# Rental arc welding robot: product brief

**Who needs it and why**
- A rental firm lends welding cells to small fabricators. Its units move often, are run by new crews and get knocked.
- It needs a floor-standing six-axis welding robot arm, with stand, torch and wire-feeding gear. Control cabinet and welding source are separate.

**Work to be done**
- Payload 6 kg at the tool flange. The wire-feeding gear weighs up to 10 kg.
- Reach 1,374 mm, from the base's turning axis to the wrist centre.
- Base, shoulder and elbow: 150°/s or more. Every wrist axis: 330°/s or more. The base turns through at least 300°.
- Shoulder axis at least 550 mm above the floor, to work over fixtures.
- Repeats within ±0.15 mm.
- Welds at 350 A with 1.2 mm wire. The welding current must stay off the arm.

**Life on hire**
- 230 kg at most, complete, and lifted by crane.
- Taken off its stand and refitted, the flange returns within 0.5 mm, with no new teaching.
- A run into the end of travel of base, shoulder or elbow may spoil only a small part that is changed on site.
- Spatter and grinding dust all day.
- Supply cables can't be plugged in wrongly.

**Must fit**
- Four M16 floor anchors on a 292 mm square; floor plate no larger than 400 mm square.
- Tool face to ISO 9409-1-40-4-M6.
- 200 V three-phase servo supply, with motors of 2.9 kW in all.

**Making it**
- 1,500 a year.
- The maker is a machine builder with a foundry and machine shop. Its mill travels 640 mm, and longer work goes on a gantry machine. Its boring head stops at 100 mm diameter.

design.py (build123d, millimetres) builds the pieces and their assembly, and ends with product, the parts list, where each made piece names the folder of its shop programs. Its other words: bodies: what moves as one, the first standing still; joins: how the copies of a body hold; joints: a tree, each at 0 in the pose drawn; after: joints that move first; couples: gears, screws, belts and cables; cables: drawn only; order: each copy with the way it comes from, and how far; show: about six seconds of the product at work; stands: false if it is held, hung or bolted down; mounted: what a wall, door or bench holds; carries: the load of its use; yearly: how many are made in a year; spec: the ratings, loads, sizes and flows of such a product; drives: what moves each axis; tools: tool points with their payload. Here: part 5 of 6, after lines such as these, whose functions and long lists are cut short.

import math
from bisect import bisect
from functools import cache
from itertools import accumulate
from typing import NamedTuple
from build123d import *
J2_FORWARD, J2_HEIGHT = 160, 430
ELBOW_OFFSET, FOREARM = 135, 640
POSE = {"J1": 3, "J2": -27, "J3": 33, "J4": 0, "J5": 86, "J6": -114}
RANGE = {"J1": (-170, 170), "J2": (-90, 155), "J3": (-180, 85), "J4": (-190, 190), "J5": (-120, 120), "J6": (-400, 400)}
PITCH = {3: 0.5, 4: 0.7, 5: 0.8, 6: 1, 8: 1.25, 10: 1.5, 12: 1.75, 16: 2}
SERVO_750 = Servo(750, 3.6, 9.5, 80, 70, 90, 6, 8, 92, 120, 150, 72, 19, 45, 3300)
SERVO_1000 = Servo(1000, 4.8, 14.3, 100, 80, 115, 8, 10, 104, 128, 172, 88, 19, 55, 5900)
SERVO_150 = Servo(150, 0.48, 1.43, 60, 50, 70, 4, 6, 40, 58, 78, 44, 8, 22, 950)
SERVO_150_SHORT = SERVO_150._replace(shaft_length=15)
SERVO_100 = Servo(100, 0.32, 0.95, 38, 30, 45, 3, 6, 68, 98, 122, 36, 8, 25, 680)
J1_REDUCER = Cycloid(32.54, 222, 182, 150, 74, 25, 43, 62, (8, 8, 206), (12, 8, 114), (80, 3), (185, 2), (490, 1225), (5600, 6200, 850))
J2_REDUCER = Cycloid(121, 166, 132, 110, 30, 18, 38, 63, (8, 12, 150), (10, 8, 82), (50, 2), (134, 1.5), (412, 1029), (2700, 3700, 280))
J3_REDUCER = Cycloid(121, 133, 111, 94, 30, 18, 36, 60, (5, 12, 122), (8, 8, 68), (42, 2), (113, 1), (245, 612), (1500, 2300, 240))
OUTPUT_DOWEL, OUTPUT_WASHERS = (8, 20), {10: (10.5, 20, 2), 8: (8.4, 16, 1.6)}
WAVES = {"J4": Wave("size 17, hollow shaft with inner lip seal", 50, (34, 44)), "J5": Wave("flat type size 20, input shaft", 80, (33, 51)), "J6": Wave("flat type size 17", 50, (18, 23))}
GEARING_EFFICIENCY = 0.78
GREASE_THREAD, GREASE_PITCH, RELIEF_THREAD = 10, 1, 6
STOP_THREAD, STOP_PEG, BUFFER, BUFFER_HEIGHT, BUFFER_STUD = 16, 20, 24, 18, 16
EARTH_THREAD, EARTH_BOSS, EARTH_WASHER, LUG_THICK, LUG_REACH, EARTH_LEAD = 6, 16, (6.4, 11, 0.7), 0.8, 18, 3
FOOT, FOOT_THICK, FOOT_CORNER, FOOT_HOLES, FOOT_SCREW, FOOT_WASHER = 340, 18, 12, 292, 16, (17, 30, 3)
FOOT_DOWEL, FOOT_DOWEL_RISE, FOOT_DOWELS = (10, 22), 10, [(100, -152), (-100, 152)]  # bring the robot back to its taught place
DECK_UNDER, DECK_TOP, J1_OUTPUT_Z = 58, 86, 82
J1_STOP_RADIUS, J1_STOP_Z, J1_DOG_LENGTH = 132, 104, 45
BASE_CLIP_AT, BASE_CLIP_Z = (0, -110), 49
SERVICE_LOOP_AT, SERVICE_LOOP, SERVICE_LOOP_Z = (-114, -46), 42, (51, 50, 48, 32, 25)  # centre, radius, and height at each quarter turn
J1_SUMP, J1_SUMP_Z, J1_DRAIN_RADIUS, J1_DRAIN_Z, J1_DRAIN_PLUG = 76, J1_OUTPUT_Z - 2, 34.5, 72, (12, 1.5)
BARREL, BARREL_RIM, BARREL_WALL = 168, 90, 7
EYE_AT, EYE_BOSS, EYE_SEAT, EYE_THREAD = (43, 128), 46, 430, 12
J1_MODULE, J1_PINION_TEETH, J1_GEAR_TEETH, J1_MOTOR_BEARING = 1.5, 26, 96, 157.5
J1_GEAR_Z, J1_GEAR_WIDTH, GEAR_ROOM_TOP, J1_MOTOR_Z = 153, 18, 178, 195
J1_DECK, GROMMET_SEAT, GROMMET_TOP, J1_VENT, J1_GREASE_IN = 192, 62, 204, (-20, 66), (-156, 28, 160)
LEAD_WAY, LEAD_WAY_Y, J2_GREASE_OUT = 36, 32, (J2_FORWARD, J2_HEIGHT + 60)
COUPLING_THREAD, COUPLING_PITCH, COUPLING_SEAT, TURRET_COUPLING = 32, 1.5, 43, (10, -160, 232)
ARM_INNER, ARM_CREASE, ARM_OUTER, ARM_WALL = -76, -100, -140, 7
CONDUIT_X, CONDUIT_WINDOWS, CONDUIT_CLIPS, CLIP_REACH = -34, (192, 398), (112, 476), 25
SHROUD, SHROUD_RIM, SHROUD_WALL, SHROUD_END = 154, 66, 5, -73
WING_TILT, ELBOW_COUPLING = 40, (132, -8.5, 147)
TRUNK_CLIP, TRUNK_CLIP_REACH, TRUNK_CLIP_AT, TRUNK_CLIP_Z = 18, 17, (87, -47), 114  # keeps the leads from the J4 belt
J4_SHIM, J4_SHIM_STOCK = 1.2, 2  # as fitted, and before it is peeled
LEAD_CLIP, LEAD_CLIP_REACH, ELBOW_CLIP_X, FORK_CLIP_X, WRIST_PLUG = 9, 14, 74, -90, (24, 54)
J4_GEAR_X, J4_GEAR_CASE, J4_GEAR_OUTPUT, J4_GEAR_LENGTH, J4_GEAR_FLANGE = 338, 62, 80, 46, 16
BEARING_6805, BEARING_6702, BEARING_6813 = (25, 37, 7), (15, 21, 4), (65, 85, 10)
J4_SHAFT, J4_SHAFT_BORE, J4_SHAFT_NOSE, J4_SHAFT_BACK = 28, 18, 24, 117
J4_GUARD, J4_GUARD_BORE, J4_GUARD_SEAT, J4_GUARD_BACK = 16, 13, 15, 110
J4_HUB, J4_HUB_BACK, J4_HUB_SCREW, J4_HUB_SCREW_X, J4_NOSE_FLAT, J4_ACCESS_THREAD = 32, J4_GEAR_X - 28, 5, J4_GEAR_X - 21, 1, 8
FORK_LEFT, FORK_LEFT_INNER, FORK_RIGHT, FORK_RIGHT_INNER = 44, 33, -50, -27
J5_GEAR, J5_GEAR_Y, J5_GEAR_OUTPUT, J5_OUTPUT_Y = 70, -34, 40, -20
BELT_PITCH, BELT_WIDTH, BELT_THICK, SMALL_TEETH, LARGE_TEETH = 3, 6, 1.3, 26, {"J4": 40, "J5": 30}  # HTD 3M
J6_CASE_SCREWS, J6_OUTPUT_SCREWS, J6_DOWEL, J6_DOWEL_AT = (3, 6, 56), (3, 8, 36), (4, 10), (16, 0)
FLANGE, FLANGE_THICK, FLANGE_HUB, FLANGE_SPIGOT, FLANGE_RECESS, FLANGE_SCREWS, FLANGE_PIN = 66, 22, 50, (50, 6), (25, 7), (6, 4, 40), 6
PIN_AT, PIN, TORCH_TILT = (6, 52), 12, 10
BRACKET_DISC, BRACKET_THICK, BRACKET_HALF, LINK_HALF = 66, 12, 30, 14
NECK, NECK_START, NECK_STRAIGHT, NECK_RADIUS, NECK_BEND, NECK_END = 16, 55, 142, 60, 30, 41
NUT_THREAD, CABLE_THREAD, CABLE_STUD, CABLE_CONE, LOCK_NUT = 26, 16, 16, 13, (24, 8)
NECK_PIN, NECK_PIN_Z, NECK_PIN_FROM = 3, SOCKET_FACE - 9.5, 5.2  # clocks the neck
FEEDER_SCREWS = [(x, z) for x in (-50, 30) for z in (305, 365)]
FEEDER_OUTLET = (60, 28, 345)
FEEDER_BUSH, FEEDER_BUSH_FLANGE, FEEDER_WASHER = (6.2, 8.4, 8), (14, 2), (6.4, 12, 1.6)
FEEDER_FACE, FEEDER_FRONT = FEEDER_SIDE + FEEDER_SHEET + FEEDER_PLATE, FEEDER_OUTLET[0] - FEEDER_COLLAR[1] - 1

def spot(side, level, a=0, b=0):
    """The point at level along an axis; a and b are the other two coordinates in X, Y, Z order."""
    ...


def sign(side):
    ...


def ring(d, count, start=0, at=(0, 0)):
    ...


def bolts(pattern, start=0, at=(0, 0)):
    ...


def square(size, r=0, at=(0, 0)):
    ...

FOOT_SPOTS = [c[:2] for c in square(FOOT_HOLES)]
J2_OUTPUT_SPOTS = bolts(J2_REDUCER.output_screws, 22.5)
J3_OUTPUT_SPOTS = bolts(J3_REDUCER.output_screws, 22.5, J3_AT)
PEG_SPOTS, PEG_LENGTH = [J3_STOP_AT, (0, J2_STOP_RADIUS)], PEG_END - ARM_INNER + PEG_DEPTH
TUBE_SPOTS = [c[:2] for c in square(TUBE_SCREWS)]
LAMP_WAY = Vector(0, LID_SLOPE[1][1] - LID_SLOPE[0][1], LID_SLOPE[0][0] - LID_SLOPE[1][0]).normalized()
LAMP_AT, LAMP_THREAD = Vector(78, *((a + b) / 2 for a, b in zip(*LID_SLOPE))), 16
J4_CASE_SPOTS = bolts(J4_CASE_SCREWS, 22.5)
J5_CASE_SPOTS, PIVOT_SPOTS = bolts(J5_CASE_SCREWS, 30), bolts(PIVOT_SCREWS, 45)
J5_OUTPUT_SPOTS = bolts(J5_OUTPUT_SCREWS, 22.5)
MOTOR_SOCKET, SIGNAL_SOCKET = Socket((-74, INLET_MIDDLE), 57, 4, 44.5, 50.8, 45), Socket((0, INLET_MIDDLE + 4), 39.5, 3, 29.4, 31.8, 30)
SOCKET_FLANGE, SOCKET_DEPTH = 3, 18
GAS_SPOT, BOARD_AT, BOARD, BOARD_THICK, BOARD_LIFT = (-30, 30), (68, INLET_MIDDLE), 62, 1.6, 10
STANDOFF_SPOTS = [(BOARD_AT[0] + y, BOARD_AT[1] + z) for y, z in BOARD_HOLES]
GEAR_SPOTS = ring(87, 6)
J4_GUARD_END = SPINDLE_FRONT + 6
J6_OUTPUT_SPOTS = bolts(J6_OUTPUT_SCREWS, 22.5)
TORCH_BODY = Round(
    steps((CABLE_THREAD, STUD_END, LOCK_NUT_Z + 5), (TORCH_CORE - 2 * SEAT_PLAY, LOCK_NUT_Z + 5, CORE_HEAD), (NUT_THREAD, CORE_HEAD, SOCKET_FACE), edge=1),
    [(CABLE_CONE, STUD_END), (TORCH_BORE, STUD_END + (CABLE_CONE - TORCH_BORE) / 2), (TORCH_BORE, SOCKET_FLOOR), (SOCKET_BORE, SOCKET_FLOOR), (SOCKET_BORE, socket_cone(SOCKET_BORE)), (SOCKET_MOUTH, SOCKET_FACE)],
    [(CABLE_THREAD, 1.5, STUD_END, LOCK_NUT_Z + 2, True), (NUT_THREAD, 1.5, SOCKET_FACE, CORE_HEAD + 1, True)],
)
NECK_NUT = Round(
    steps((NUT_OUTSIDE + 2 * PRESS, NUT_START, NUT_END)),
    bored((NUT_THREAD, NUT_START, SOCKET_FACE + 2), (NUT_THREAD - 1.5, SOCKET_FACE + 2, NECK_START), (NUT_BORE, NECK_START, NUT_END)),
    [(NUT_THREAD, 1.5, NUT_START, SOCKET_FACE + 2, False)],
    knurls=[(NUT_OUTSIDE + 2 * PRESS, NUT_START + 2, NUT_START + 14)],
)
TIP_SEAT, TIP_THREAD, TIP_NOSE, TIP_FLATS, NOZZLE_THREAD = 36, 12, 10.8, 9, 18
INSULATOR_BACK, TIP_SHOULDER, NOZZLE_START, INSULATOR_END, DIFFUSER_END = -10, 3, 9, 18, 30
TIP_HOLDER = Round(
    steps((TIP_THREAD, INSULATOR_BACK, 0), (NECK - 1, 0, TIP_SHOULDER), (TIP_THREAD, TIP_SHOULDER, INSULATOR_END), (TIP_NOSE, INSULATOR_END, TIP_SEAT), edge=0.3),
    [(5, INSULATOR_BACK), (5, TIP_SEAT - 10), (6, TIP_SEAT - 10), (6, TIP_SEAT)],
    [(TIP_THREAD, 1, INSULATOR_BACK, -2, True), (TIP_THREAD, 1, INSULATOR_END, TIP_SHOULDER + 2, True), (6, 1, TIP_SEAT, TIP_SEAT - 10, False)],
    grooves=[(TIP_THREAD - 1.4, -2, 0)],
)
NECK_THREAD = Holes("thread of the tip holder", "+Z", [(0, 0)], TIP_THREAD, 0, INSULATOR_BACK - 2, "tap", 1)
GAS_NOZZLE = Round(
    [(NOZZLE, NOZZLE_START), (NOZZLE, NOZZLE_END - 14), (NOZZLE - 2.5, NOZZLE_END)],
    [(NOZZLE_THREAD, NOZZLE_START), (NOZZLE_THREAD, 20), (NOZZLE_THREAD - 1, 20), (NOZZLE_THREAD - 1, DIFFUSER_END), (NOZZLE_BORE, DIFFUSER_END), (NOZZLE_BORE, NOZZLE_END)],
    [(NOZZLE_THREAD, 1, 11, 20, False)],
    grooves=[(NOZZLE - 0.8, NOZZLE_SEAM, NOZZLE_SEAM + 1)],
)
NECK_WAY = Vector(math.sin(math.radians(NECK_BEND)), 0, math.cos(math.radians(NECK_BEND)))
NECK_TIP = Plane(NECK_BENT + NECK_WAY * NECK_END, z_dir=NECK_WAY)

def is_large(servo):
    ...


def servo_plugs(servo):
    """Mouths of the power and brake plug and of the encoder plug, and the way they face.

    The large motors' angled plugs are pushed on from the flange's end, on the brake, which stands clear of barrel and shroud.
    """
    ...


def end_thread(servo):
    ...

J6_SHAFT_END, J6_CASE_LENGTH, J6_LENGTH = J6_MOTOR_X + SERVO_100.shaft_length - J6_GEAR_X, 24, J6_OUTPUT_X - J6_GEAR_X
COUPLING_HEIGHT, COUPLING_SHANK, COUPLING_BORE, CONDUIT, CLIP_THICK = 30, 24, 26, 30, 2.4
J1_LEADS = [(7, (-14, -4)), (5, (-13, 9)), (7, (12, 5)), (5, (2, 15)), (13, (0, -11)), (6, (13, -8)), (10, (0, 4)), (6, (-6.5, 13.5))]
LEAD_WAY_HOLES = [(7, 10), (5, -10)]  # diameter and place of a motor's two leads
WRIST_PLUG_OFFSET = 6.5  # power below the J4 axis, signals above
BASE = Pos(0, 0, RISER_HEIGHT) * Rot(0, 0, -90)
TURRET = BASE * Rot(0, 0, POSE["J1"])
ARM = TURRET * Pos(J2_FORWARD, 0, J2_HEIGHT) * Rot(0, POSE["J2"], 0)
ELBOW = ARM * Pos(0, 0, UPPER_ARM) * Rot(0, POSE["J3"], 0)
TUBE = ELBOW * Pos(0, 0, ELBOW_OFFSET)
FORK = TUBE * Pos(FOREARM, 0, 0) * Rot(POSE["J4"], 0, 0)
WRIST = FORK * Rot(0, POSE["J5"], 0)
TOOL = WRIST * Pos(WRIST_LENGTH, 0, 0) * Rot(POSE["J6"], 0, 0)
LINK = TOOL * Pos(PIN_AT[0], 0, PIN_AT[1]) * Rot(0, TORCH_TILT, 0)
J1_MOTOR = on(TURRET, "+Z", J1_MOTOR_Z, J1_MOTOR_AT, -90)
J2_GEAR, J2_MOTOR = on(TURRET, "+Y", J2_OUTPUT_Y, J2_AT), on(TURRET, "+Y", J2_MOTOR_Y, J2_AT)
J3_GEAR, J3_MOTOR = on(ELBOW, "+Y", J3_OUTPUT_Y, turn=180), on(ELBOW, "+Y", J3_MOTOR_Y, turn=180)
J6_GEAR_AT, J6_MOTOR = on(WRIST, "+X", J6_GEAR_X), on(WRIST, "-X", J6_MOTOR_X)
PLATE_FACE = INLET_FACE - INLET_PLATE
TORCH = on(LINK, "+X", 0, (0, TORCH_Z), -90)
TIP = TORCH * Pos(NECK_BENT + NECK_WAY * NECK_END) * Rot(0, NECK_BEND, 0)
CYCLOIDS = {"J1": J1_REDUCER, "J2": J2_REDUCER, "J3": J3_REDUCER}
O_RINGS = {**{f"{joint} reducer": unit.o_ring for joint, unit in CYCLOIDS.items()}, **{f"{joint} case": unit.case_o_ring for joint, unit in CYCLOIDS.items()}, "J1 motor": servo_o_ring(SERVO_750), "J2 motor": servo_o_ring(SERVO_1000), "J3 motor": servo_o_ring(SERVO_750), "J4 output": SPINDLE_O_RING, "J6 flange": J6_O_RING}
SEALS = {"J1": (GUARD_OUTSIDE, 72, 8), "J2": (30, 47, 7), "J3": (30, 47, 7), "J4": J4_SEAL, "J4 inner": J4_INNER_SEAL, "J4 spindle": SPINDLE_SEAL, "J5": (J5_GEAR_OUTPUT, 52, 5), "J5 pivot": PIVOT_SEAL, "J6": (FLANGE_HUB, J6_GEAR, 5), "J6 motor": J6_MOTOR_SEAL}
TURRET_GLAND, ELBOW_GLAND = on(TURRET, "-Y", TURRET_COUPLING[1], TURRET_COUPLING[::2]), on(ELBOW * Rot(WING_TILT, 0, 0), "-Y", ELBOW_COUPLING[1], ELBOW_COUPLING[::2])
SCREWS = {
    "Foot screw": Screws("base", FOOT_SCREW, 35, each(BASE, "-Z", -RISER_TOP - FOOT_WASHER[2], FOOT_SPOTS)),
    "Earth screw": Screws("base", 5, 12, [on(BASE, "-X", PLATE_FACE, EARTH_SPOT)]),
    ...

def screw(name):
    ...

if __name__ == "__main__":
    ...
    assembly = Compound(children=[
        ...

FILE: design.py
        *[place * screw("J1 gear screw") for place in SCREWS["J1 gear screw"].places],  # J1 gear screw
        *[place * screw("J1 pinion screw") for place in SCREWS["J1 pinion screw"].places],  # J1 pinion screw
        *[place * screw("J1 motor screw") for place in SCREWS["J1 motor screw"].places],  # J1 motor screw
        *[place * screw("Hood screw") for place in SCREWS["Hood screw"].places],  # Hood screw
        *[place * screw("J2 case screw") for place in SCREWS["J2 case screw"].places],  # J2 case screw
        *[place * screw("J2 motor screw") for place in SCREWS["J2 motor screw"].places],  # J2 motor screw
        *[place * screw("J2 shaft screw") for place in SCREWS["J2 shaft screw"].places],  # J2 shaft screw
        *[place * screw("J2 output screw") for place in SCREWS["J2 output screw"].places],  # J2 output screw
        *[place * screw("J3 output screw") for place in SCREWS["J3 output screw"].places],  # J3 output screw
        *[place * screw("Access plate screw") for place in SCREWS["Access plate screw"].places],  # Access plate screw
        *[place * screw("Arm cap screw") for place in SCREWS["Arm cap screw"].places],  # Arm cap screw
        *[place * screw("Clip screw") for place in SCREWS["Clip screw"].places],  # Clip screw
        *[place * screw("Arm earth screw") for place in SCREWS["Arm earth screw"].places],  # Arm earth screw
        *[place * screw("J3 case screw") for place in SCREWS["J3 case screw"].places],  # J3 case screw
        *[place * screw("J3 motor screw") for place in SCREWS["J3 motor screw"].places],  # J3 motor screw
        *[place * screw("J3 shaft screw") for place in SCREWS["J3 shaft screw"].places],  # J3 shaft screw
        *[place * screw("Forearm screw") for place in SCREWS["Forearm screw"].places],  # Forearm screw
        *[place * screw("J4 case screw") for place in SCREWS["J4 case screw"].places],  # J4 case screw
        *[place * screw("J4 relief screw") for place in SCREWS["J4 relief screw"].places],  # J4 relief screw
        *[place * screw("J4 hub screw") for place in SCREWS["J4 hub screw"].places],  # J4 hub screw
        *[place * screw("J4 access screw") for place in SCREWS["J4 access screw"].places],  # J4 access screw
        *[place * screw("J4 motor screw") for place in SCREWS["J4 motor screw"].places],  # J4 motor screw
        *[place * screw("J4 mount screw") for place in SCREWS["J4 mount screw"].places],  # J4 mount screw
        *[place * screw("Elbow clip screw") for place in SCREWS["Elbow clip screw"].places],  # Elbow clip screw
        *[place * screw("J4 motor pulley screw") for place in SCREWS["J4 motor pulley screw"].places],  # J4 motor pulley screw
        *[place * screw("J4 pulley screw") for place in SCREWS["J4 pulley screw"].places],  # J4 pulley screw
        *[place * screw("Lid screw") for place in SCREWS["Lid screw"].places],  # Lid screw
        *[place * screw("Feeder bracket screw") for place in SCREWS["Feeder bracket screw"].places],  # Feeder bracket screw
        *[place * screw("Feeder screw") for place in SCREWS["Feeder screw"].places],  # Feeder screw
        *[place * screw("J4 output screw") for place in SCREWS["J4 output screw"].places],  # J4 output screw
        *[place * screw("Spindle screw") for place in SCREWS["Spindle screw"].places],  # Spindle screw
        *[place * screw("J5 case screw") for place in SCREWS["J5 case screw"].places],  # J5 case screw
        *[place * screw("Cheek screw") for place in SCREWS["Cheek screw"].places],  # Cheek screw
        *[place * screw("Zero hole screw") for place in SCREWS["Zero hole screw"].places],  # Zero hole screw
        *[place * screw("J5 motor screw") for place in SCREWS["J5 motor screw"].places],  # J5 motor screw
        *[place * screw("J5 plate screw") for place in SCREWS["J5 plate screw"].places],  # J5 plate screw
        *[place * screw("J5 motor pulley screw") for place in SCREWS["J5 motor pulley screw"].places],  # J5 motor pulley screw
        *[place * screw("J5 pulley screw") for place in SCREWS["J5 pulley screw"].places],  # J5 pulley screw
        *[place * screw("Fork clip screw") for place in SCREWS["Fork clip screw"].places],  # Fork clip screw
        *[place * screw("Pivot screw") for place in SCREWS["Pivot screw"].places],  # Pivot screw
        *[place * screw("Fork cover screw") for place in SCREWS["Fork cover screw"].places],  # Fork cover screw
        *[place * screw("J5 output screw") for place in SCREWS["J5 output screw"].places],  # J5 output screw
        *[place * screw("J6 housing screw") for place in SCREWS["J6 housing screw"].places],  # J6 housing screw
        *[place * screw("J6 motor screw") for place in SCREWS["J6 motor screw"].places],  # J6 motor screw
        *[place * screw("J6 case screw") for place in SCREWS["J6 case screw"].places],  # J6 case screw
        *[place * screw("J6 relief screw") for place in SCREWS["J6 relief screw"].places],  # J6 relief screw
        *[place * screw("J6 shaft screw") for place in SCREWS["J6 shaft screw"].places],  # J6 shaft screw
        *[place * screw("J6 output screw") for place in SCREWS["J6 output screw"].places],  # J6 output screw
        *[place * screw("Bracket screw") for place in SCREWS["Bracket screw"].places],  # Bracket screw
        *[place * screw("Bracket clamp screw") for place in SCREWS["Bracket clamp screw"].places],  # Bracket clamp screw
        *[place * screw("Link clamp screw") for place in SCREWS["Link clamp screw"].places],  # Link clamp screw
        *[place * screw("Holder screw") for place in SCREWS["Holder screw"].places],  # Holder screw
        *[place * screw("Holder cap screw") for place in SCREWS["Holder cap screw"].places],  # Holder cap screw
    ])


# ================================================================ product
IVORY, GREY = "#e6e2d3 paint", "#4a4d52 paint"
IRON, CAST_ALLOY, ALLOY, STEEL, SHEET, BRASS = "cast iron", "aluminium A356", "aluminium 6061-T6", "mild steel S235", "steel DC01", "brass C360"
GEAR_STEEL, SHAFT_STEEL, STAINLESS, INSULATION = "case-hardening steel 16MnCr5", "steel C45", "stainless steel 303", "phenolic laminate"
SERVOS = {"J1": SERVO_750, "J2": SERVO_1000, "J3": SERVO_750, "J4": SERVO_150, "J5": SERVO_150_SHORT, "J6": SERVO_100}
RATIOS = {"J1": J1_REDUCER.ratio * J1_GEAR_TEETH / J1_PINION_TEETH, "J2": J2_REDUCER.ratio, "J3": J3_REDUCER.ratio, **{joint: unit.ratio * LARGE_TEETH.get(joint, SMALL_TEETH) / SMALL_TEETH for joint, unit in WAVES.items()}}
GEAR_TORQUES = {joint: unit.torque for joint, unit in {**CYCLOIDS, **WAVES}.items()}
SPEEDS = {"J1": 170, "J2": 190, "J3": 190, "J4": 370, "J5": 375, "J6": 600}


def point(frame, *at):
    return [round(c, 3) for c in (frame * Pos(*at)).position]


def way(frame, to):
    """A side or a direction in a link, in the product's frame."""
    local = spot(to, sign(to)) if isinstance(to, str) else Vector(*to).normalized()
    return [round(c, 6) for c in (frame * Pos(local)).position - frame.position]


def made(material, finish, shape=None, **more):
    threads = {"threads": [thread(d, a, b, male=male, pitch=pitch) for d, pitch, a, b, male in shape.threads]} if shape else {}
    return {"material": material, "finish": finish, **threads, **more}


def thread(d, start, end, at=(0, 0), male=False, pitch=0, side="Z"):
    return {"male": male, "d": d, "pitch": pitch or PITCH[d], "from": list(spot(side, start, *at)), "to": list(spot(side, end, *at))}


def tapped(d, start, end, spots, side="Z"):
    return [thread(d, start, end, at, side=side) for at in spots]


def buy(name, finish, material, grams, threads=()):
    return {"bought": name, "finish": finish, "material": material, "grams": round(grams, 1), **({"threads": list(threads)} if threads else {})}


def servo_pieces(joint, servo):
    name = f"AC servo motor {servo.watts} W 200 V, {servo.rated} N m, up to {4500 if is_large(servo) else 6000} rpm, {servo.frame} mm flange, {servo.encoder} long, with 24 V brake and absolute encoder"
    (d, depth), tip = end_thread(servo), -servo.shaft_length
    return {
        f"{joint} motor stator": buy(name, "#26272a paint", "steel", 0.55 * servo.grams),
        f"{joint} motor rotor": buy(name, "steel", "steel", 0.24 * servo.grams, [thread(d, tip, tip + depth)]),
        f"{joint} motor brake": buy(name, "#3a3c40 paint", "steel", 0.16 * servo.grams),
        f"{joint} motor encoder": buy(name, "aluminium" if joint == "J3" else "#1c1d20 paint", "aluminium", 0.05 * servo.grams),
    }


def reducer_pieces(joint, name, grams, case=(), output=(), feed=()):
    parts = zip(("case", "output", "input"), (GREY if joint == "J2" else "steel", "steel", "steel"), grams, (case, output, feed))
    return {f"{joint} reducer {part}": buy(name, finish, "steel", mass, threads) for part, finish, mass, threads in parts}


def cycloid_pieces(joint, reducer, feed=()):
    d = reducer.output_screws[0]
    name = f"cycloidal reducer {reducer.ratio}:1, {reducer.flange} mm flange, with main bearings and input gear"
    return reducer_pieces(joint, name, reducer.grams, output=tapped(d, 0, 2.2 * d, bolts(reducer.output_screws, 22.5)), feed=feed)


def wave_name(joint):
    return f"strain wave reducer {WAVES[joint].ratio}:1, {WAVES[joint].kind}, with crossed roller bearing"


# The A356 castings that carry load go out to be solution-treated and aged to T6 before they are machined.
MADE = {
    "Riser plate": made(STEEL, GREY),
    "Riser column": made(STEEL, GREY),
    "Riser top plate": made(STEEL, GREY),
    "Base": made(IRON, GREY),
    "Connector plate": made(SHEET, GREY),
    "Battery board": made("FR4", "green"),
    "J1 guard tube": made(SHAFT_STEEL, "blackened steel"),
    "Turret": made(IRON, GREY),
    "Turret hood": made(CAST_ALLOY, GREY),
    "J1 centre gear": made(GEAR_STEEL, "steel"),
    "J1 pinion": made(GEAR_STEEL, "steel"),
    "Upper arm": made(CAST_ALLOY, IVORY),
    "Access plate": made(SHEET, IVORY),
    "J2 cap": made(SHEET, IVORY),
    "J3 cap": made(SHEET, IVORY),
    "Elbow housing": made(CAST_ALLOY, IVORY),
    "Elbow lid": made(CAST_ALLOY, IVORY),
    "Feeder block": made(STEEL, "#b9a27a zinc steel"),
    "Feeder bracket": made(STEEL, "#b9a27a zinc steel"),
    "Feeder insulator": made(INSULATION, "#6b4a32 plastic"),
    "J4 motor mount": made(ALLOY, "aluminium"),
    "Motor pulley": made(ALLOY, "aluminium"),
    "J4 pulley": made(ALLOY, "aluminium"),
    "J4 shaft": made(SHAFT_STEEL, "blackened steel"),
    "J4 spindle": made(SHAFT_STEEL, "blackened steel"),
    "J4 guard tube": made(ALLOY, "aluminium"),
    "Forearm tube": made(CAST_ALLOY, IVORY),
    "Fork": made(CAST_ALLOY, IVORY),
    "Fork cover": made("ABS", "#e6e2d3 plastic"),
    "J5 motor plate": made(STEEL, "zinc steel"),
    "J5 pulley": made(ALLOY, "aluminium"),
    "J5 pivot": made(SHAFT_STEEL, "blackened steel"),
    "Wrist body": made(CAST_ALLOY, IVORY),
    "Wrist cap": made(ALLOY, IVORY),
    "J6 housing": made(CAST_ALLOY, IVORY),
    "Tool flange": made(STAINLESS, "stainless steel"),
    "Flange bracket": made(ALLOY, "aluminium"),
    "Torch link": made(ALLOY, "aluminium"),
    "Torch holder": made(ALLOY, "#77726a anodised aluminium"),
    "Holder cap": made(ALLOY, "#77726a anodised aluminium"),
    "Torch sleeve": made(INSULATION, "#8f8078 plastic"),
    "Torch key": made(INSULATION, "#6b4a32 plastic"),
    "Torch body": made(BRASS, "brass", TORCH_BODY),
    "Neck collar": made(BRASS, "brass"),
    "Neck nut": made(BRASS, "brass", NECK_NUT),
    "Nut cover": made(INSULATION, "#3b3b3e plastic"),
    "Torch neck": made("copper", "copper", threads=[{**thread(TIP_THREAD, 0, 0, pitch=NECK_THREAD.pitch), "from": list(NECK_TIP.origin), "to": list(NECK_TIP.origin + NECK_WAY * NECK_THREAD.floor)}]),
    "Tip holder": made("copper", "copper", TIP_HOLDER),  # hard-drawn bar
    "Gas nozzle": made("copper", "copper", GAS_NOZZLE),
}
GLAND = buy(f"swivel conduit gland M{COUPLING_THREAD}x{COUPLING_PITCH}", "#2a2b2e plastic", "PA6-GF30", 35, [thread(COUPLING_THREAD, 0, -COUPLING_SHANK, male=True, pitch=COUPLING_PITCH)])
STOP_PIN = buy(f"stop pin M{STOP_THREAD}, class 10.9, with urethane sleeve {BUFFER} x {BUFFER_HEIGHT}", "black plastic", "steel", 65, [thread(STOP_THREAD, 0, -BUFFER_STUD, male=True)])
PLUG_THREAD = [thread(GREASE_THREAD, 0, -8, male=True, pitch=GREASE_PITCH)]
GREASE_PLUG = buy("screw plug DIN 908 M10x1", "zinc steel", "steel", 7, PLUG_THREAD)
TAPER_PLUG = buy("taper screw plug DIN 906 M10x1", "zinc steel", "steel", 4, PLUG_THREAD)
LARGE_CLIP, MIDDLE_CLIP, SMALL_CLIP = (buy(f"P-clip {d}, rubber-lined", "zinc steel", "steel", grams) for d, grams in ((CONDUIT, 20), (TRUNK_CLIP, 10), (LEAD_CLIP, 5)))
LEAD_GROMMET = buy(f"split cable grommet {LEAD_WAY} x {LEAD_WAY}, two holes", "black rubber", "rubber NBR", 9)
TORCH_CABLE_END = "end of the 350 A torch cable, with liner"
COLLISION_SENSOR = "torch collision sensor with 24 V limit switch"
FEEDER = "four-roll wire feeder 24 V 80 W with encoder, gas valve and insulated 350 A block"
NOZZLE_INSULATOR = "gas nozzle insulator for 350 A torches, glass-bonded mica in a brass shell, to 400 C"
BEARINGS = {"J4": ("6805-ZZ", BEARING_6805, 22), "J5": ("6805-2RS", BEARING_6805, 22), "Guard": ("6702-ZZ", BEARING_6702, 3.4), "Spindle": ("6813", BEARING_6813, 130)}  # type, sizes, grams
HARD_PIN = "hardened parallel pin ISO 8734 {}x{}"
BOUGHT = {
    **{name: piece for joint, servo in SERVOS.items() for name, piece in servo_pieces(joint, servo).items()},
    **cycloid_pieces("J1", J1_REDUCER, tapped(5, J1_GEAR_Z - J1_OUTPUT_Z, J1_REDUCER.length + 1, GEAR_SPOTS)),
    **cycloid_pieces("J2", J2_REDUCER),
    **cycloid_pieces("J3", J3_REDUCER),
    **reducer_pieces("J4", wave_name("J4"), (360, 480, 180), case=tapped(4, 0, 12, J4_CASE_SPOTS), feed=tapped(J4_HUB_SCREW, -J4_HUB / 2, -J4_SHAFT_NOSE / 2, [(0, J4_HUB_SCREW_X - J4_GEAR_X)], "X")),
    **reducer_pieces("J5", wave_name("J5"), (330, 240, 80), tapped(3, 0, -10, J5_CASE_SPOTS), tapped(4, J5_OUTPUT_Y - J5_GEAR_Y, J5_OUTPUT_Y - J5_GEAR_Y - 11, J5_OUTPUT_SPOTS)),
    **reducer_pieces("J6", wave_name("J6"), (280, 130, 50), output=tapped(3, J6_LENGTH, J6_LENGTH - 8, J6_OUTPUT_SPOTS)),
    **{f"{joint} seal": buy(f"radial shaft seal {bore}x{outside}x{width} NBR", "black rubber", "rubber NBR", outside * width / 25) for joint, (bore, outside, width) in SEALS.items()},
    **{f"{name} O-ring": {"bought": f"ORING {bore}x{cord}"} for name, (bore, cord) in O_RINGS.items()},
    "J4 inner seal": buy(wave_name("J4"), "black rubber", "rubber NBR", 3),  # comes fitted in the gear
    **{f"{name} bearing {part}": buy("deep groove ball bearing {}, {}x{}x{}".format(kind, *sizes), "steel", "steel", grams / 2) for name, (kind, sizes, grams) in BEARINGS.items() for part in ("inner", "outer")},
    **{name: {"bought": f"{s.standard} M{s.d}x{s.length}", "finish": "zinc steel"} for name, s in SCREWS.items()},
    "J4 belt": buy("toothed belt HTD 204-3M-6", "black rubber", "rubber CR", 4),
    "J5 belt": buy("toothed belt HTD 360-3M-6", "black rubber", "rubber CR", 6),
    "Standoff": {"bought": f"STANDOFF M3x{BOARD_LIFT}"},
    "Housing dowel": {"bought": "ISO2338 4x10"},
    **{f"{joint} dowel": {"bought": "ISO2338 {}x{}".format(*OUTPUT_DOWEL)} for joint in CYCLOIDS},
    "J6 dowel": {"bought": "ISO2338 {}x{}".format(*J6_DOWEL)},
    "J1 stop dog": buy(HARD_PIN.format(STOP_PEG, J1_DOG_LENGTH), "steel", "steel", 110),
    "Stop peg": buy(HARD_PIN.format(STOP_PEG, PEG_LENGTH), IVORY, "steel", 135),
    **{f"{joint} washer": {"bought": f"ISO7089 M{CYCLOIDS[joint].output_screws[0]}"} for joint in ("J2", "J3")},  # hardened, 300 HV
    "Flange dowel": {"bought": f"ISO2338 {FLANGE_PIN}x14"},
    "Link pin": {"bought": f"ISO2338 {PIN}x{2 * BRACKET_HALF}"},
    "Neck pin": {"bought": f"ISO2338 {NECK_PIN}x6"},
    "Foot washer": {"bought": f"ISO7089 M{FOOT_SCREW}"},
    "Foot dowel": {"bought": "ISO2338 {}x{}".format(*FOOT_DOWEL)},
    "Earth nut": {"bought": "ISO4032 M5"},
    **{f"{link} earth washer": buy(f"toothed lock washer DIN 6798 A {EARTH_WASHER[0]}", "zinc steel", "steel", 0.4) for link in ("Base", "Arm")},
    **{f"{link} earth lug": buy(f"crimp ring lug DIN 46234 {EARTH_THREAD}-2.5, tinned", "nickel", "copper", 1) for link in ("Base", "Arm")},
    "J4 shim": buy(f"peelable shim ring 5x10x{J4_SHIM_STOCK}", "stainless steel", "steel", 0.5),
    "Base socket": buy("circular flange connector MIL-DTL-5015 32-7, keyed, 500 V, 7 contacts 23 A and 28 contacts 13 A", "nickel", "aluminium", 150),
    "Signal socket": buy("circular flange connector MIL-DTL-26482 20-41, keyed bayonet, 41 contacts 7.5 A", "nickel", "aluminium", 45),
    "Turret gland": GLAND,
    "Elbow gland": GLAND,
    "Wrist plug": buy("in-line power connector pair, keyed, 12 contacts 600 V 8 A", "black plastic", "PA6", 9),
    "Wrist signal plug": buy("in-line signal connector pair, keyed otherwise, 14 contacts 2 A", "grey plastic", "PA6", 7),
    "J1 grommet": buy(f"split cable grommet {GROMMET_SEAT}, eight holes", "black rubber", "rubber NBR", 50),
    "J2 grommet": LEAD_GROMMET,
    "J3 grommet": LEAD_GROMMET,
    "J1 grease plug": TAPER_PLUG,
    "Base grease plug": buy("taper screw plug DIN 906 M{}x{}".format(*J1_DRAIN_PLUG), "zinc steel", "steel", 6, [thread(J1_DRAIN_PLUG[0], 0, -8, male=True, pitch=J1_DRAIN_PLUG[1])]),
    "J2 grease plug": GREASE_PLUG,
    "Gas inlet": buy("bulkhead hose nipple M12", "brass", "brass", 25, [thread(12, 0, -14, male=True)]),
    "Gas inlet nut": {"bought": "ISO4035 M12"},
    "J1 buffer": STOP_PIN,
    "J2 buffer": STOP_PIN,
    "J3 buffer": STOP_PIN,
    "Eye bolt": buy(f"eye bolt DIN 580 M{EYE_THREAD}", "zinc steel", "steel", 180, [thread(EYE_THREAD, 0, -20.5, male=True)]),
    "Arm grease plug": TAPER_PLUG,
    "Elbow grease plug": GREASE_PLUG,
    "Inspection plug": buy("screw plug M12x1.5", "#e6e2d3 plastic", "PA6", 2, [thread(12, 0, -8, male=True, pitch=1.5)]),
    "J4 grease nipple": buy("grease nipple M5", "zinc steel", "steel", 3, [thread(5, 0, -5.5, male=True)]),
    "J6 grease nipple": buy("grease nipple DIN 71412 M6", "zinc steel", "steel", 3, [thread(6, 0, -5.5, male=True)]),
    "Base clip": LARGE_CLIP,
    "Harness clip": LARGE_CLIP,
    "Elbow clip": SMALL_CLIP,
    "Trunk clip": MIDDLE_CLIP,
    "Fork clip": SMALL_CLIP,
    "Servo lamp": buy("panel lamp M16 24 V 0.5 W", "#25282c plastic", "PC", 8, [thread(LAMP_THREAD, 0, -9, male=True, pitch=1.5)]),
    "Wire feeder": buy(FEEDER, "#2c2e33 paint", "aluminium", 3420, tapped(6, FEEDER_FACE, FEEDER_FACE + 14, FEEDER_SCREWS, "Y")),
    "Feeder liner": buy(FEEDER, "black plastic", "PPS-GF40", 100),
    "Feeder stud": buy(FEEDER, "brass", "brass", 380, [thread(CABLE_THREAD, FEEDER_OUTLET[0] + CABLE_STUD, FEEDER_OUTLET[0], FEEDER_OUTLET[1:], True, 1.5, "X")]),
    "Feeder bush": buy("insulating shoulder bush {}x{}x{}".format(*FEEDER_BUSH), "black plastic", "PPS-GF40", 0.7),
    "Feeder washer": {"bought": "ISO7089 M6"},
    "Collision sensor": buy(COLLISION_SENSOR, "#a39c90 anodised aluminium", "aluminium", 260, tapped(5, 0, 10, [c[:2] for c in square(26)])),
    "Sensor boot": buy(COLLISION_SENSOR, "black rubber", "rubber CR", 14),
    "Sensor band": buy(COLLISION_SENSOR, "#d8c9a4 plastic", "PA6", 2),
    "Gas elbow": buy("insulating hose elbow M6x0.75", "#9a9894 plastic", "PPS-GF40", 7, [thread(6, 0, -4.5, male=True, pitch=0.75)]),
    "Contact tip": buy("contact tip M6 for 1.2 mm wire", "copper", "copper", 11, [thread(6, 0, -8, male=True)]),
    "Nozzle insulator": buy(NOZZLE_INSULATOR, "#d9d4c5 plastic", "ceramic", 5, [thread(TIP_THREAD, TIP_SHOULDER + 2, INSULATOR_END, pitch=1)]),
    "Insulator shell": buy(NOZZLE_INSULATOR, "brass", "brass", 16, [thread(NOZZLE_THREAD, INSULATOR_END - 1.5, NOZZLE_START + 1.5, male=True, pitch=1)]),
    "Gas diffuser": buy("ceramic gas diffuser for 350 A torches", "#d9d4c5 plastic", "ceramic", 3),
    "Neck jacket": buy(f"insulating sleeving {NECK} x 1, silicone, to 250 C", "#3b3b3e rubber", "silicone", 13),
    "Sleeve tie": buy("cable tie 4.8 x 160", "black plastic", "PA6", 1),
    "Torch lock nut": buy(f"thin nut ISO 8675 M{CABLE_THREAD}x1.5", "brass", "brass", 20, [thread(CABLE_THREAD, 0, LOCK_NUT[1], pitch=1.5)]),
    "Cable nut": buy(TORCH_CABLE_END, "brass", "brass", 65, [thread(CABLE_THREAD, 0, CABLE_STUD + 1, pitch=1.5)]),
    "Cable guard": buy(TORCH_CABLE_END, "#4d4d50 plastic", "PA6-GF30", 10),
    "Cable boot": buy(TORCH_CABLE_END, "#9c3b44 plastic", "PA6", 110),
    "Cable plug": buy(TORCH_CABLE_END, "black plastic", "PA6", 6),
}
COUNTS = {
    **{name: 2 for name in ("Foot dowel", "Eye bolt", "J2 buffer", "J3 buffer", "Stop peg", "Arm grease plug", "Harness clip", "Sleeve tie", "Fork cover", "Wrist cap", "Housing dowel", "J1 grease plug", "J4 shim")},
    **{name: len(s.places) for name, s in SCREWS.items()},
    "Standoff": len(STANDOFF_SPOTS),
    "Foot washer": len(FOOT_SPOTS),
    **{name: len(FEEDER_SCREWS) for name in ("Feeder bush", "Feeder washer")},
    "J2 washer": len(J2_OUTPUT_SPOTS),
    "J3 washer": len(J3_OUTPUT_SPOTS),
}


def copies(*names):
    """A piece's name stands for all its copies."""
    return [copy for name in names for copy in ([name] if name[0] == "@" or name[-1].isdigit() else [f"{name}-{k + 1}" for k in range(COUNTS.get(name, 1))])]


def casing(joint):
    return [f"{joint} motor {part}" for part in ("stator", "brake", "encoder")]


def motor(joint):
    return [*casing(joint), f"{joint} motor rotor"]


def reducer(joint):
    return [f"{joint} reducer {part}" for part in ("case", "output", "input")]


def cable_end(k):
    return [f"Cable {part}-{k}" for part in ("nut", "guard", "boot", "plug")]


SENSOR_PARTS = ["Collision sensor", "Sensor boot", "Sensor band"]
INSULATOR_PARTS = ["Nozzle insulator", "Insulator shell"]
FEEDER_PARTS = ["Wire feeder", "Feeder liner", "Feeder stud"]
BODIES = {
    "base": ["Riser plate", "Riser column", "Riser top plate", "Foot dowel", "Base", "Base grease plug", "Base earth washer", "Base earth lug", "Foot washer", "Base clip", "Connector plate", "Earth nut", "Base socket", "Signal socket", "Gas inlet", "Gas inlet nut", "Standoff", "Battery board", "J1 buffer", "J1 guard tube", "J1 reducer output", "J1 reducer O-ring", "J1 dowel"],
    "turret": ["Turret", "J1 stop dog", "Turret hood", "Eye bolt", "Turret gland", "J2 buffer", "J1 reducer case", "J1 case O-ring", "J1 seal", "J1 grease plug", "J1 grommet", *casing("J1"), "J1 motor O-ring", "J2 reducer case", "J2 case O-ring", "J2 grease plug", "J2 grommet", "J2 seal", *casing("J2"), "J2 motor O-ring"],
    "j1 input": ["J1 reducer input", "J1 centre gear"],
    "j1 rotor": ["J1 motor rotor", "J1 pinion"],
    "j2 rotor": ["J2 motor rotor", "J2 reducer input"],
    "arm": ["Upper arm", "Stop peg", "J2 dowel", "J3 dowel", "J2 washer", "J3 washer", "Arm earth washer", "Arm earth lug", "Access plate", "J2 cap", "J3 cap", "Arm grease plug", "Harness clip", "J2 reducer output", "J2 reducer O-ring", "J3 reducer output", "J3 reducer O-ring"],
    "elbow": ["Elbow housing", "Elbow lid", "Servo lamp", "J3 buffer", "Elbow grease plug", "Inspection plug", "Elbow gland", "J3 reducer case", "J3 case O-ring", "J3 seal", "J3 grommet", *casing("J3"), "J3 motor O-ring", "Elbow clip", "Trunk clip", "Wrist plug", "Wrist signal plug", "J4 shim", "J4 motor mount", *casing("J4"), "J4 belt", "J4 bearing outer", "Forearm tube", "J4 grease nipple", "J4 seal", "J4 spindle seal", "Spindle bearing outer", "J4 reducer case", "Feeder block", "Feeder bracket", "Feeder insulator", "Feeder bush", "Feeder washer", *FEEDER_PARTS, *cable_end(2)],
    "j3 rotor": ["J3 motor rotor", "J3 reducer input"],
    "j4 rotor": ["J4 motor rotor", "Motor pulley-1"],
    "j4 input": ["J4 shaft", "Guard bearing outer", "J4 pulley", "J4 bearing inner", "J4 reducer input"],
    "fork": ["Fork", "Fork cover", "Fork clip", "J4 reducer output", "J4 inner seal", "J4 output O-ring", "J4 spindle", "Spindle bearing inner", "J4 guard tube", "Guard bearing inner", "J5 motor plate", *casing("J5"), "J5 belt", "J5 seal", "J5 reducer case", "J5 pivot", "J5 bearing inner"],
    "j5 rotor": ["J5 motor rotor", "Motor pulley-2"],
    "j5 input": ["J5 reducer input", "J5 pulley"],
    "wrist": ["Wrist body", "Wrist cap", "J5 reducer output", "J5 bearing outer", "J5 pivot seal", "Housing dowel", "J6 housing", "J6 grease nipple", *casing("J6"), "J6 reducer case", "J6 seal", "J6 motor seal"],
    "j6 rotor": ["J6 motor rotor", "J6 reducer input"],
    "tool": ["Tool flange", "J6 reducer output", "J6 flange O-ring", "J6 dowel", "Flange dowel", "Flange bracket", "Link pin", "Torch link", *SENSOR_PARTS, "Torch holder", "Holder cap", "Torch sleeve", "Sleeve tie", "Torch body", "Torch key", "Torch lock nut", "Neck pin", "Gas elbow", "Neck collar", "Neck nut", "Nut cover", "Torch neck", "Neck jacket", "Tip holder", *INSULATOR_PARTS, "Gas diffuser", "Gas nozzle", "Contact tip", *cable_end(1)],
}

JOINS = [
    ("Riser column", "Riser plate", "weld"), ("Riser column", "Riser top plate", "weld"),  # MAG fillets all round
    ("Foot dowel", "Riser top plate", "press"), ("Standoff", "Connector plate", "press"), ("J1 guard tube", "Base", "press"),
    ("J1 grommet", "Turret", "press"), ("J2 grommet", "Turret", "press"), ("J3 grommet", "Elbow housing", "press"),
    ("J1 seal", "Turret", "press"), ("J2 seal", "Turret", "press"), ("J3 seal", "Elbow housing", "press"),
    ("J4 seal", "Forearm tube", "press"), ("J5 seal", "Fork", "press"), ("J5 pivot seal", "Wrist body", "press"), ("J6 seal", "J6 housing", "press"), ("J6 motor seal", "J6 housing", "press"),
    ("J4 spindle seal", "Forearm tube", "press"), ("J4 inner seal", "J4 reducer output", "press"), ("Spindle bearing inner", "J4 spindle", "press"),
    ("J4 bearing outer", "Elbow housing", "press"), ("J4 bearing inner", "J4 shaft", "press"), ("Guard bearing outer", "J4 shaft", "press"),
    ("J4 guard tube", "Fork", "press"), ("J5 bearing inner", "J5 pivot", "press"), ("Wrist cap", "Wrist body", "press"),
    ("Housing dowel", "Wrist body", "press"), ("Flange dowel", "Tool flange", "press"), ("Link pin", "Torch link", "press"),
    *[(f"{joint} dowel", f"{joint} reducer output", "press") for joint in (*CYCLOIDS, "J6")],
    ("J1 stop dog", "Turret", "press"), ("Stop peg", "Upper arm", "press"),
    ("Flange bracket", "Link pin", "clamp"), ("Torch link", "Collision sensor", "clamp"),
    ("Neck pin", "Torch body", "press"), ("Neck nut", "Nut cover", "press"), ("Sleeve tie", "Torch sleeve", "tie"),
    ("Neck collar", "Torch neck", "solder"),  # silver-brazed by torch, before the jacket goes on
]


def hinge(name, carrier, body, frame, side="+Z"):
    limits = {"range": [end - POSE[name] for end in RANGE[name]]} if name in RANGE else {}
    return {"name": name, "type": "hinge", "on": carrier, "moves": body, "at": point(frame, 0, 0, 0), "axis": way(frame, side), **limits}


def geared(follows, joint, ratio):
    return {"follows": follows, "drive": joint, "ratio": ratio, "between": copies(f"{joint} reducer input", f"{joint} reducer output"), "unit": True}


def drive(joint):
    """The motor's torque through its gearing, or what the reducer bears if that is less; the driver limits the current to it."""
    servo, gain, (lasting, most) = SERVOS[joint], RATIOS[joint] * GEARING_EFFICIENCY, GEAR_TORQUES[joint]
    return {"joint": joint, "by": copies(f"{joint} motor stator", f"{joint} motor rotor"), "rated": min(round(servo.rated * gain), lasting), "peak": min(round(servo.peak * gain), most), "speed": SPEEDS[joint], "brake": True}


def put(names, frame=None, side=None, travel=0):
    names = copies(*([names] if isinstance(names, str) else names))
    return {"put": names, **({"from": way(frame, side), "travel": travel} if frame else {})}


def moved(name, frame, *moves):
    return {"put": copies(name), "path": [[round(Vector(*move).length * c, 3) for c in way(frame, move)] for move in moves]}


def screwed(name, which=slice(None)):
    return put(copies(name)[which], SCREWS[name].places[which][0], "+Z", SCREWS[name].length + 2)


def group(name, *steps):
    return {"group": name, "steps": list(steps)}


def cycloid_joint(joint, frame):
    """Seal, reducer and motor of J2 or J3, whose motor lies on the robot's left."""
    return [
        moved(f"{joint} grommet", frame, (0, 0, 20 if joint == "J2" else -20), (0, 140, 0)), put(f"{joint} seal", frame, "-Y", 80),
        group(f"{joint} reducer", put(reducer(joint)), put(f"{joint} dowel", frame, "-Y", 15), put(f"{joint} case O-ring", frame, "+Y", 50)), put(f"@{joint} reducer", frame, "-Y", 90), screwed(f"{joint} case screw"),
        group(f"{joint} motor", put(motor(joint)), put(f"{joint} motor O-ring", frame, "-Y", 70)),
        put(f"@{joint} motor", frame, "+Y", 170), screwed(f"{joint} motor screw"), screwed(f"{joint} shaft screw"), put(f"{joint} reducer O-ring", frame, "-Y", 15),
    ]


def belt(name):
    # The belt is endless, and is slipped over its pulleys while the motor is loose
    return {"put": copies(name), "in_place": "wound"}


ORDER = [
    put("Riser plate"), put("Riser column", BASE, "+Z", 20), put("Riser top plate", BASE, "+Z", 20), put("Foot dowel", BASE, "+Z", 20),
    # Each output's dowel is pressed at the bench, with an anvil behind the output, so that no press force passes through a bearing.
    group("J1 reducer", put(reducer("J1")), put("J1 dowel", BASE, "-Z", 15), put("J1 centre gear", BASE, "+Z", 30), screwed("J1 gear screw"), put("J1 reducer O-ring", BASE, "-Z", 15), put("J1 case O-ring", BASE, "+Z", 60)),
    group("turret", put("Turret"), put(["J1 stop dog", "J1 seal"], BASE, "-Z", 70), put("@J1 reducer", BASE, "-Z", 70), screwed("J1 case screw")),
    group(
        "connector plate", put("Connector plate"), put("Standoff", BASE, "-X", 15), put(["Base socket", "Signal socket"], BASE, "-X", 30), screwed("Base socket screw"), screwed("Signal socket screw"),
        put("Gas inlet", BASE, "-X", 20), put("Gas inlet nut", BASE, "+X", 20), put("Battery board", BASE, "+X", 30), screwed("Board screw"), screwed("Earth screw"), put("Earth nut", BASE, "+X", 15),
    ),
    group(
        "base", put("Base"), put("Base clip", BASE, "-Z", 60), screwed("Base clip screw"), put("Base earth washer", BASE, "-Z", 70), put("Base earth lug", BASE, "-Z", 70), screwed("Base earth screw"),
        put("Base grease plug", BASE, "-Y", 12), put("J1 buffer", BASE, "+Z", 40), put("@turret", BASE, "+Z", 60), screwed("J1 output screw"), put("J1 guard tube", BASE, "-Z", 210),
        put("@connector plate", BASE, "-X", 40), screwed("Connector plate screw"),
    ),
    put("@base", BASE, "+Z", 30), *[moved(name, BASE, (0, 0, -40), (x / 2, y / 2, 0)) for piece in ("Foot washer", "Foot screw") for name, (x, y) in zip(copies(piece), FOOT_SPOTS)],
    moved("J1 grommet", TURRET, (0, 0, 20), (-45, 38, 0), (0, 0, 240)), put("J1 grease plug-1", TURRET, "+Z", 12), put("J1 grease plug-2", TURRET, "-X", 12),
    group("J1 motor", put(motor("J1")), put("J1 motor O-ring", BASE, "-Z", 60), put("J1 pinion", BASE, "-Z", 45), screwed("J1 pinion screw")),
    put("@J1 motor", BASE, "+Z", 300), screwed("J1 motor screw"), put("Turret hood", BASE, "+Z", 110), screwed("Hood screw"),
    put("Eye bolt", BASE, "+Z", 30), put("Turret gland", TURRET, "-Y", 30), put("J2 buffer", TURRET, "-Y", 20),
    *cycloid_joint("J2", TURRET), put("J2 grease plug", TURRET, "+Y", 110),
    group("arm", put("Upper arm"), put("Stop peg", ARM, "+Y", 40)),
    put("@arm", ARM, "-Y", 140), put("J2 washer", ARM, "-Y", 40), screwed("J2 output screw"),
    group(
        "elbow", put("Elbow housing"), *cycloid_joint("J3", ELBOW), put(["J3 buffer-1", "Elbow grease plug", "Inspection plug"], ELBOW, "+X", 20),
        put("J3 buffer-2", ELBOW, "-Y", 40), put("Elbow gland", ELBOW_GLAND, "+Z", 30),
    ),
    put("@elbow", ELBOW, "+Y", 60), put("J3 washer", ARM, "-Y", 40), screwed("J3 output screw"), put("Arm grease plug", ARM, "-Y", 50), put(["J2 cap", "J3 cap"], ARM, "-Y", 20), screwed("Arm cap screw"),
    put("Harness clip", ARM, "-Y", 20), screwed("Clip screw"), put("Arm earth washer", ARM, "+Y", 55), put("Arm earth lug", ARM, "+Y", 55), screwed("Arm earth screw"),
    put("Access plate", ARM, "+Y", 25), screwed("Access plate screw"),
    # Each bearing is pressed by the ring that is tight, before its shaft goes in; the forearm then slides over the shaft.
    group("shaft", put("J4 shaft"), put(["J4 bearing outer", "J4 bearing inner"], TUBE, "-X", 40), put(["Guard bearing outer", "Guard bearing inner"], TUBE, "-X", 10)),
    put("@shaft", TUBE, "+X", 40),
    group("tube", put("Forearm tube"), put("J4 seal", TUBE, "+X", 60), put("J4 grease nipple", TUBE, "+X", 15), screwed("J4 relief screw")),
    group("spindle", put("J4 spindle"), put(["Spindle bearing outer", "Spindle bearing inner"], TUBE, "+X", 30), put("J4 spindle seal", TUBE, "+X", 15)),
    # As the tube goes on, a forked 1 mm shim against the fork presses the spindle's seal home.
    group(
        "forearm", put("Fork"), put("J4 guard tube", FORK, "-X", 20), put("@spindle", FORK, "-X", 345), screwed("Spindle screw"), put("J4 output O-ring", FORK, "-X", 285),
        put([*reducer("J4"), "J4 inner seal"], FORK, "-X", 285), screwed("J4 output screw"), put("@tube", TUBE, "-X", 340), screwed("J4 case screw"),
    ),
    put("@forearm", TUBE, "+X", 320), *[moved(name, TUBE, (SCREWS["Forearm screw"].length + 2, 0, 0), (0, y, z)) for name, (y, z) in zip(copies("Forearm screw"), TUBE_SPOTS)],
    put("J4 hub screw", TUBE, "-Z", 40), screwed("J4 access screw"),
    moved("J4 pulley-1", ELBOW, (-30, 0, 0), (0, 0, 90)), screwed("J4 pulley screw"),
    put(["Elbow clip", "Trunk clip", "Wrist plug"], ELBOW, "+Z", 80), put("Wrist signal plug", ELBOW, "+Z", 80), screwed("Elbow clip screw"), put("J4 shim", ELBOW, "+Z", 50),
    group(
        "J4 motor", put("J4 motor mount"), put(motor("J4"), ELBOW, "-X", 30), screwed("J4 motor screw"), put("Motor pulley-1", ELBOW, "+X", 20), screwed("J4 motor pulley screw"),
    ),
    put("@J4 motor", ELBOW, "+Z", 60), belt("J4 belt"), screwed("J4 mount screw"),
    group("lid", put("Elbow lid"), put("Servo lamp", ELBOW, tuple(LAMP_WAY), 15)),
    put("@lid", ELBOW, "+Z", 40), screwed("Lid screw"),
    put("J5 seal", FORK, "-Y", 30), put(reducer("J5"), FORK, "-Y", 40), screwed("J5 case screw"), screwed("Cheek screw"), screwed("Zero hole screw"),
    group("wrist", put("Wrist body"), put("J5 pivot seal", WRIST, "+Y", 10), put("Housing dowel", WRIST, "+X", 15)),
    group("pivot", put("J5 pivot"), put(["J5 bearing outer", "J5 bearing inner"], FORK, "-Y", 10)),
    moved("@wrist", WRIST, (0, 2.5, 0), (100, 0, 0)), screwed("J5 output screw"), put("@pivot", FORK, "+Y", 35), screwed("Pivot screw"),
    put("J5 pulley", FORK, "-Y", 20), screwed("J5 pulley screw"),
    group(
        "J5 motor", put("J5 motor plate"), put(motor("J5"), FORK, "+Y", 20), screwed("J5 motor screw"), put("Motor pulley-2", FORK, "-Y", 20), screwed("J5 motor pulley screw"),
    ),
    put("@J5 motor", FORK, "-Y", 100), belt("J5 belt"), screwed("J5 plate screw"),
    group("J6 reducer", put(["J6 reducer case", "J6 reducer output"]), put("J6 dowel", TOOL, "+X", 15), put("J6 reducer input", WRIST, "-X", 20)),  # the wave generator comes loose
    group(
        "J6 housing", put("J6 housing"), put(motor("J6"), WRIST, "-X", 55), screwed("J6 motor screw"), put("J6 motor seal", WRIST, "+X", 50), put("@J6 reducer", WRIST, "+X", 50), screwed("J6 case screw"),
        screwed("J6 shaft screw"), put("J6 seal", WRIST, "+X", 15), put("J6 grease nipple", WRIST, "+Z", 15), screwed("J6 relief screw"),
    ),
    # The J6 leads are plugged on at the bench, and drawn through the pivot as the motor goes in; clip and caps follow.
    put("@J6 housing", WRIST, "+X", 115), screwed("J6 housing screw"), put("Fork clip", FORK, "+Y", 15), screwed("Fork clip screw"), put("Wrist cap-1", WRIST, "+Y", 10), put("Wrist cap-2", WRIST, "-Y", 10),
    group("flange", put("Tool flange"), put("Flange dowel", TOOL, "+X", 15)),
    put("J6 flange O-ring", TOOL, "+X", 15), put("@flange", TOOL, "+X", 20), screwed("J6 output screw"),
    put("Fork cover-1", FORK, "+Y", 25), screwed("Fork cover screw", slice(5)), put("Fork cover-2", FORK, "-Y", 25), screwed("Fork cover screw", slice(5, None)),
    group("bracket", put("Flange bracket"), put("Torch link", TOOL, "+Z", 50), put("Link pin", TOOL, "+Y", 65), screwed("Bracket clamp screw")),
    put("@bracket", TOOL, "+X", 15), screwed("Bracket screw"),
    put(SENSOR_PARTS, LINK, "+X", 30), screwed("Link clamp screw"), put("Torch holder", LINK, "+X", 15), screwed("Holder screw"),
    group("neck nut", put("Nut cover"), put("Neck nut", TORCH, "-Z", 35)),
    group(
        "neck", put("Torch neck"), put("Neck collar", TORCH, "-Z", 20), {"put": ["Neck jacket-1"], "along": "Torch neck-1"}, {"put": ["@neck nut"], "along": "Torch neck-1"},
        put("Tip holder", TIP, "+Z", 15), put("Contact tip", TIP, "+Z", 15), put(INSULATOR_PARTS, TIP, "+Z", 75), put("Gas diffuser", TIP, "+Z", 50), put("Gas nozzle", TIP, "+Z", 60),
    ),
    group(
        "torch", put("Torch sleeve"), {"put": copies("Sleeve tie"), "in_place": "tied"}, put("Torch body", TORCH, "+Z", 170), put("Torch key", TORCH, "+X", 12), put("Torch lock nut", TORCH, "-Z", 30), put("Neck pin", TORCH, "+X", 12),
        put("Gas elbow", TORCH, "+X", 20), put("@neck", TORCH, "+Z", 30), put(cable_end(1), TORCH, "-Z", 25),
    ),
    put("@torch", LINK, "+Z", 60), put("Holder cap", LINK, "+Z", 25), screwed("Holder cap screw"),
    put("Feeder block", ELBOW, "+Z", 10), put("Feeder bracket", ELBOW, "+Z", 10), screwed("Feeder bracket screw"),
    put("Feeder bush", ELBOW, "-Y", 12), put("Feeder insulator", ELBOW, "+Y", 10), put(FEEDER_PARTS, ELBOW, "+Y", 30), put("Feeder washer", ELBOW, "-Y", 10), screwed("Feeder screw"), put(cable_end(2), ELBOW, "+X", 25),
]

LINKS = {"base": BASE, "turret": TURRET, "arm": ARM, "elbow": ELBOW, "fork": FORK, "wrist": WRIST, "tool": TOOL}


def via(body, at, to, frame=None):
    """A point of a cable and its heading, in the body's link or in the frame given."""
    frame = LINKS[body] if frame is None else frame
    return [body, point(frame, *at), way(frame, to)]


def lead(d, *points, finish="black rubber"):
    return {"d": d, "finish": finish, "through": list(points)}


def plug(body, place, servo, k):
    """The end of a lead in a motor's power and brake plug (0) or its encoder plug (1)."""
    mouths, facing_out = servo_plugs(servo)
    return via(body, mouths[k], tuple(-c for c in facing_out), place)


def through_j1(k, start, *more, **finish):
    """From the connector plate round a service loop, through the base's clip, once round the base in a free coil, and up the guard tube to the turret's grommet.

    The loop lets the plate come out for its cells and contacts. The 0.7 m between clip and grommet take the turn of J1.
    """
    d, (x, y) = J1_LEADS[k]
    inward, z = 0.78 * y, BASE_CLIP_Z - CONDUIT / 2 - 2 - 0.78 * x
    loop = [via("base", (*ring(2 * (SERVICE_LOOP - inward), 1, 90 * n - 90, SERVICE_LOOP_AT)[0], level - 0.78 * x), (*ring(2, 1, 90 * n)[0], 0)) for n, level in enumerate(SERVICE_LOOP_Z)]
    coil = [(-BASE_CLIP_AT[1] - CLIP_REACH, -90), (100, 0), (105, 90), (118, 165)]
    turns = [via("base", (*ring(2 * (radius - inward), 1, angle)[0], z), (*ring(2, 1, angle + 90 + 15 * (angle > 90))[0], 0)) for radius, angle in coil]
    rising = [via("base", (x - 52, y - 18, 16 - 0.7 * x), (1, 0.2, 0)), via("base", (x, y, 70), "+Z"), via("turret", (x, y, GROMMET_TOP), "+Z")]
    return lead(d, via("base", start, "+X"), *loop, *turns, *rising, *more, **finish)


def base_socket(socket, y, z):
    return (PLATE_FACE + SOCKET_DEPTH, socket.at[0] + y, socket.at[1] + z)


def lug_end(body, lug):
    return via(body, (LUG_REACH, 0, EARTH_LEAD / 2 + LUG_THICK), "-X", lug)


def turret_gland(x, z):
    return via("turret", (TURRET_COUPLING[0] + x, TURRET_COUPLING[1] + COUPLING_SHANK, TURRET_COUPLING[2] + z), "-Y")


def from_wing(a, b):
    """From the elbow's gland round the ledge of the J4 motor mount to the trunk's clip; a and b are the lead's place in the bundle."""
    (x, y), z = TRUNK_CLIP_AT, TRUNK_CLIP_Z + TRUNK_CLIP / 2 + 2 + b
    turn = [via("elbow", (ELBOW_COUPLING[0] + a, -64, z + 4.5), "+Y"), *(via("elbow", (x + ahead, y + TRUNK_CLIP_REACH + a, z), "-X") for ahead in (14, -6))]
    return [via("elbow", (a, b, -COUPLING_SHANK), "-Z", ELBOW_GLAND), *turn]


def to_wrist_plug(x, z, side, radius=20):
    """Half a turn about a centre at x, and into the lower (-1) or the upper (1) wrist plug."""
    turn = [via("elbow", (*ring(2 * radius, 1, angle, (x, -radius))[0], z), (*ring(2, 1, angle - 90)[0], 0)) for angle in (270, 225, 180, 135)]
    return [*turn, via("elbow", (WRIST_PLUG[0], 0, ELBOW_OFFSET + side * WRIST_PLUG_OFFSET), "+X")]


def under_barrel(k):
    x, (_, y, _) = J2_FORWARD + LEAD_WAY_HOLES[k][1], servo_plugs(SERVO_1000)[0][k]
    return [via("turret", (x, LEAD_WAY_Y, J2_HEIGHT - BARREL / 2 + 3), "+Z"), via("turret", (x, LEAD_WAY_Y + 26, J2_HEIGHT - y), "+Y"), plug("turret", J2_MOTOR, SERVO_1000, k)]


def over_shroud(k):
    x, (_, y, _) = -LEAD_WAY_HOLES[k][1], servo_plugs(SERVO_750)[0][k]
    return [via("elbow", (x, LEAD_WAY_Y, SHROUD / 2 - 4), "-Z"), via("elbow", (x, LEAD_WAY_Y + 26, y), "+Y"), plug("elbow", J3_MOTOR, SERVO_750, k)]


def bundle(body, gland):
    """The leads and the hose in a gland's bore, between its inner end and the conduit."""
    return lead(COUPLING_BORE - 1, *(via(body, (0, 0, reach), "+Z", gland) for reach in (-COUPLING_SHANK, COUPLING_HEIGHT)))


def through_j4(y, z):
    """From a wrist plug through the elbow's clip and down the guard tube at y, z. With the plugs parted, the J4 belt comes off over them."""
    start = via("elbow", (WRIST_PLUG[1], y, ELBOW_OFFSET + math.copysign(WRIST_PLUG_OFFSET - 1, z)), "+X")
    return [start, *(via("elbow", (x, y, ELBOW_OFFSET + z), "+X") for x in (ELBOW_CLIP_X - 5, J4_GUARD_BACK - 8)), via("fork", (J4_GUARD_END - FOREARM - 2, y, z), "+X")]


def to_j6(k, z):
    """Under the left cover, through the J5 pivot, and half round inside the wrist's hub; that coil takes the turn of J5."""
    return [
        *through_j4(-2.4, z), via("fork", (-167, 26, 13 + 1.2 * z), (0.25, 1, 0.2)), via("fork", (-142, 54, 15 + z), "+X"),
        via("fork", (FORK_CLIP_X, FORK_LEFT + LEAD_CLIP / 2 + 2, z), "+X"), via("fork", (-18, 54, z), "+X"), via("fork", (0, 36, z), "-Y"), via("wrist", (-z, 30, 0), "-Y"),
        via("wrist", (-5, 4 + z, 17), (-1, -0.7, 0.6)), via("wrist", (-29, z - 5, 3), (-0.1, -0.1, -1)), via("wrist", (-3, z - 1, -21), "+X"), plug("wrist", J6_MOTOR, SERVO_100, 1 - k),
    ]


# Electrics. Drivers, fuses, contactors, stop buttons and the welding source are in the cabinet; the drivers guard the motors against overload.
#   Motor rail: 200 V three-phase from six servo drivers, 6 A rated and 18 A peak at J2, 4.5 and 13 A at J1 and J3, 1.2 and 4 A at J4 to J6; base socket.
#     Its 23 A contacts take J1, J2 and earth; its 13 A contacts take J3 in pairs, J4 to J6 and the brakes, 27 of 28. J5 and J6 go on by the 8 A wrist plug.
#   Brake rail: 24 V 3 A from the brake relays, which the stop buttons open together with the servo contactor; base socket.
#   Earth: from the base socket to the base's earth point and to the connector plate's earth screw, and by a core of each power lead to the motor and the casting it is bolted to.
#     A core of the motor trunk leaves the conduit inside the upper arm for that casting's earth point. The three seats are left bare.
#   Encoder rail: 5 V 1 A and a serial pair for each encoder; signal socket. With it off, two 3.6 V 2.6 Ah cells give 6 x 30 uA for three years.
#   Signal rail: 24 V 4 A for the lamp, the collision sensor's switch in the stop circuit, and the feeder's gas valve, 0.4 A in all; signal socket.
#   Feeder rail: 24 V 6 A, 15 A at the arc's start, from a supply and a current-limiting PWM driver of its own, for a motor that draws 4.4 A. The driver holds
#     the wire speed by the feeder's encoder, and the servo contactor cuts it at a stop. A screened lead takes two 7.5 A contacts a pole; signal socket, 40 of 41 contacts in all.
#   J1, J2: a power and brake lead from the base socket and an encoder lead from the signal socket each.
#   J3 to J6, lamp: the motor trunk and the signal trunk to the turret's gland, the conduit to the elbow's, and from there leads of their own.
#   Feeder, its encoder, sensor, gas: the feeder's power lead, cores of the signal trunk and the hose, which leave the conduit at a Y-piece on the elbow's gland.
#   Leads are drawn in with crimped contacts only, which are then latched into the sockets and the wrist plugs.
#   The motors are closed and fanless, and give their heat through their flanges to the castings.
#   Welding current, 350 A at 36 V at most under load, and wire come to the feeder's rear by the cell's own cable and conduit, and go on to the torch; the work has the return cable.
CONDUIT_Y, CONDUIT_INSIDE = ARM_OUTER - CONDUIT / 2 - 2, -108
INTO_ARM = [
    via("turret", Vector(TURRET_COUPLING) - Vector(0, COUPLING_HEIGHT, 0), "-Y"), via("turret", (50, -287, 272), (0.9, -0.8, 1)), via("turret", (115, -287, 364), (0.5, 0.6, 1)), via("arm", (-29, -198, 30), (-0.1, 1, 1)),
    via("arm", (CONDUIT_X, CONDUIT_Y, CONDUIT_CLIPS[0] + 7), "+Z"), via("arm", (CONDUIT_X, -132, 185), (0, 0.85, 1)), via("arm", (CONDUIT_X, CONDUIT_INSIDE, 250), "+Z"),
]
CABLES = [
    through_j1(0, base_socket(MOTOR_SOCKET, 0, 9), plug("turret", J1_MOTOR, SERVO_750, 0)),
    through_j1(1, base_socket(SIGNAL_SOCKET, -2, 2), plug("turret", J1_MOTOR, SERVO_750, 1), finish="grey rubber"),
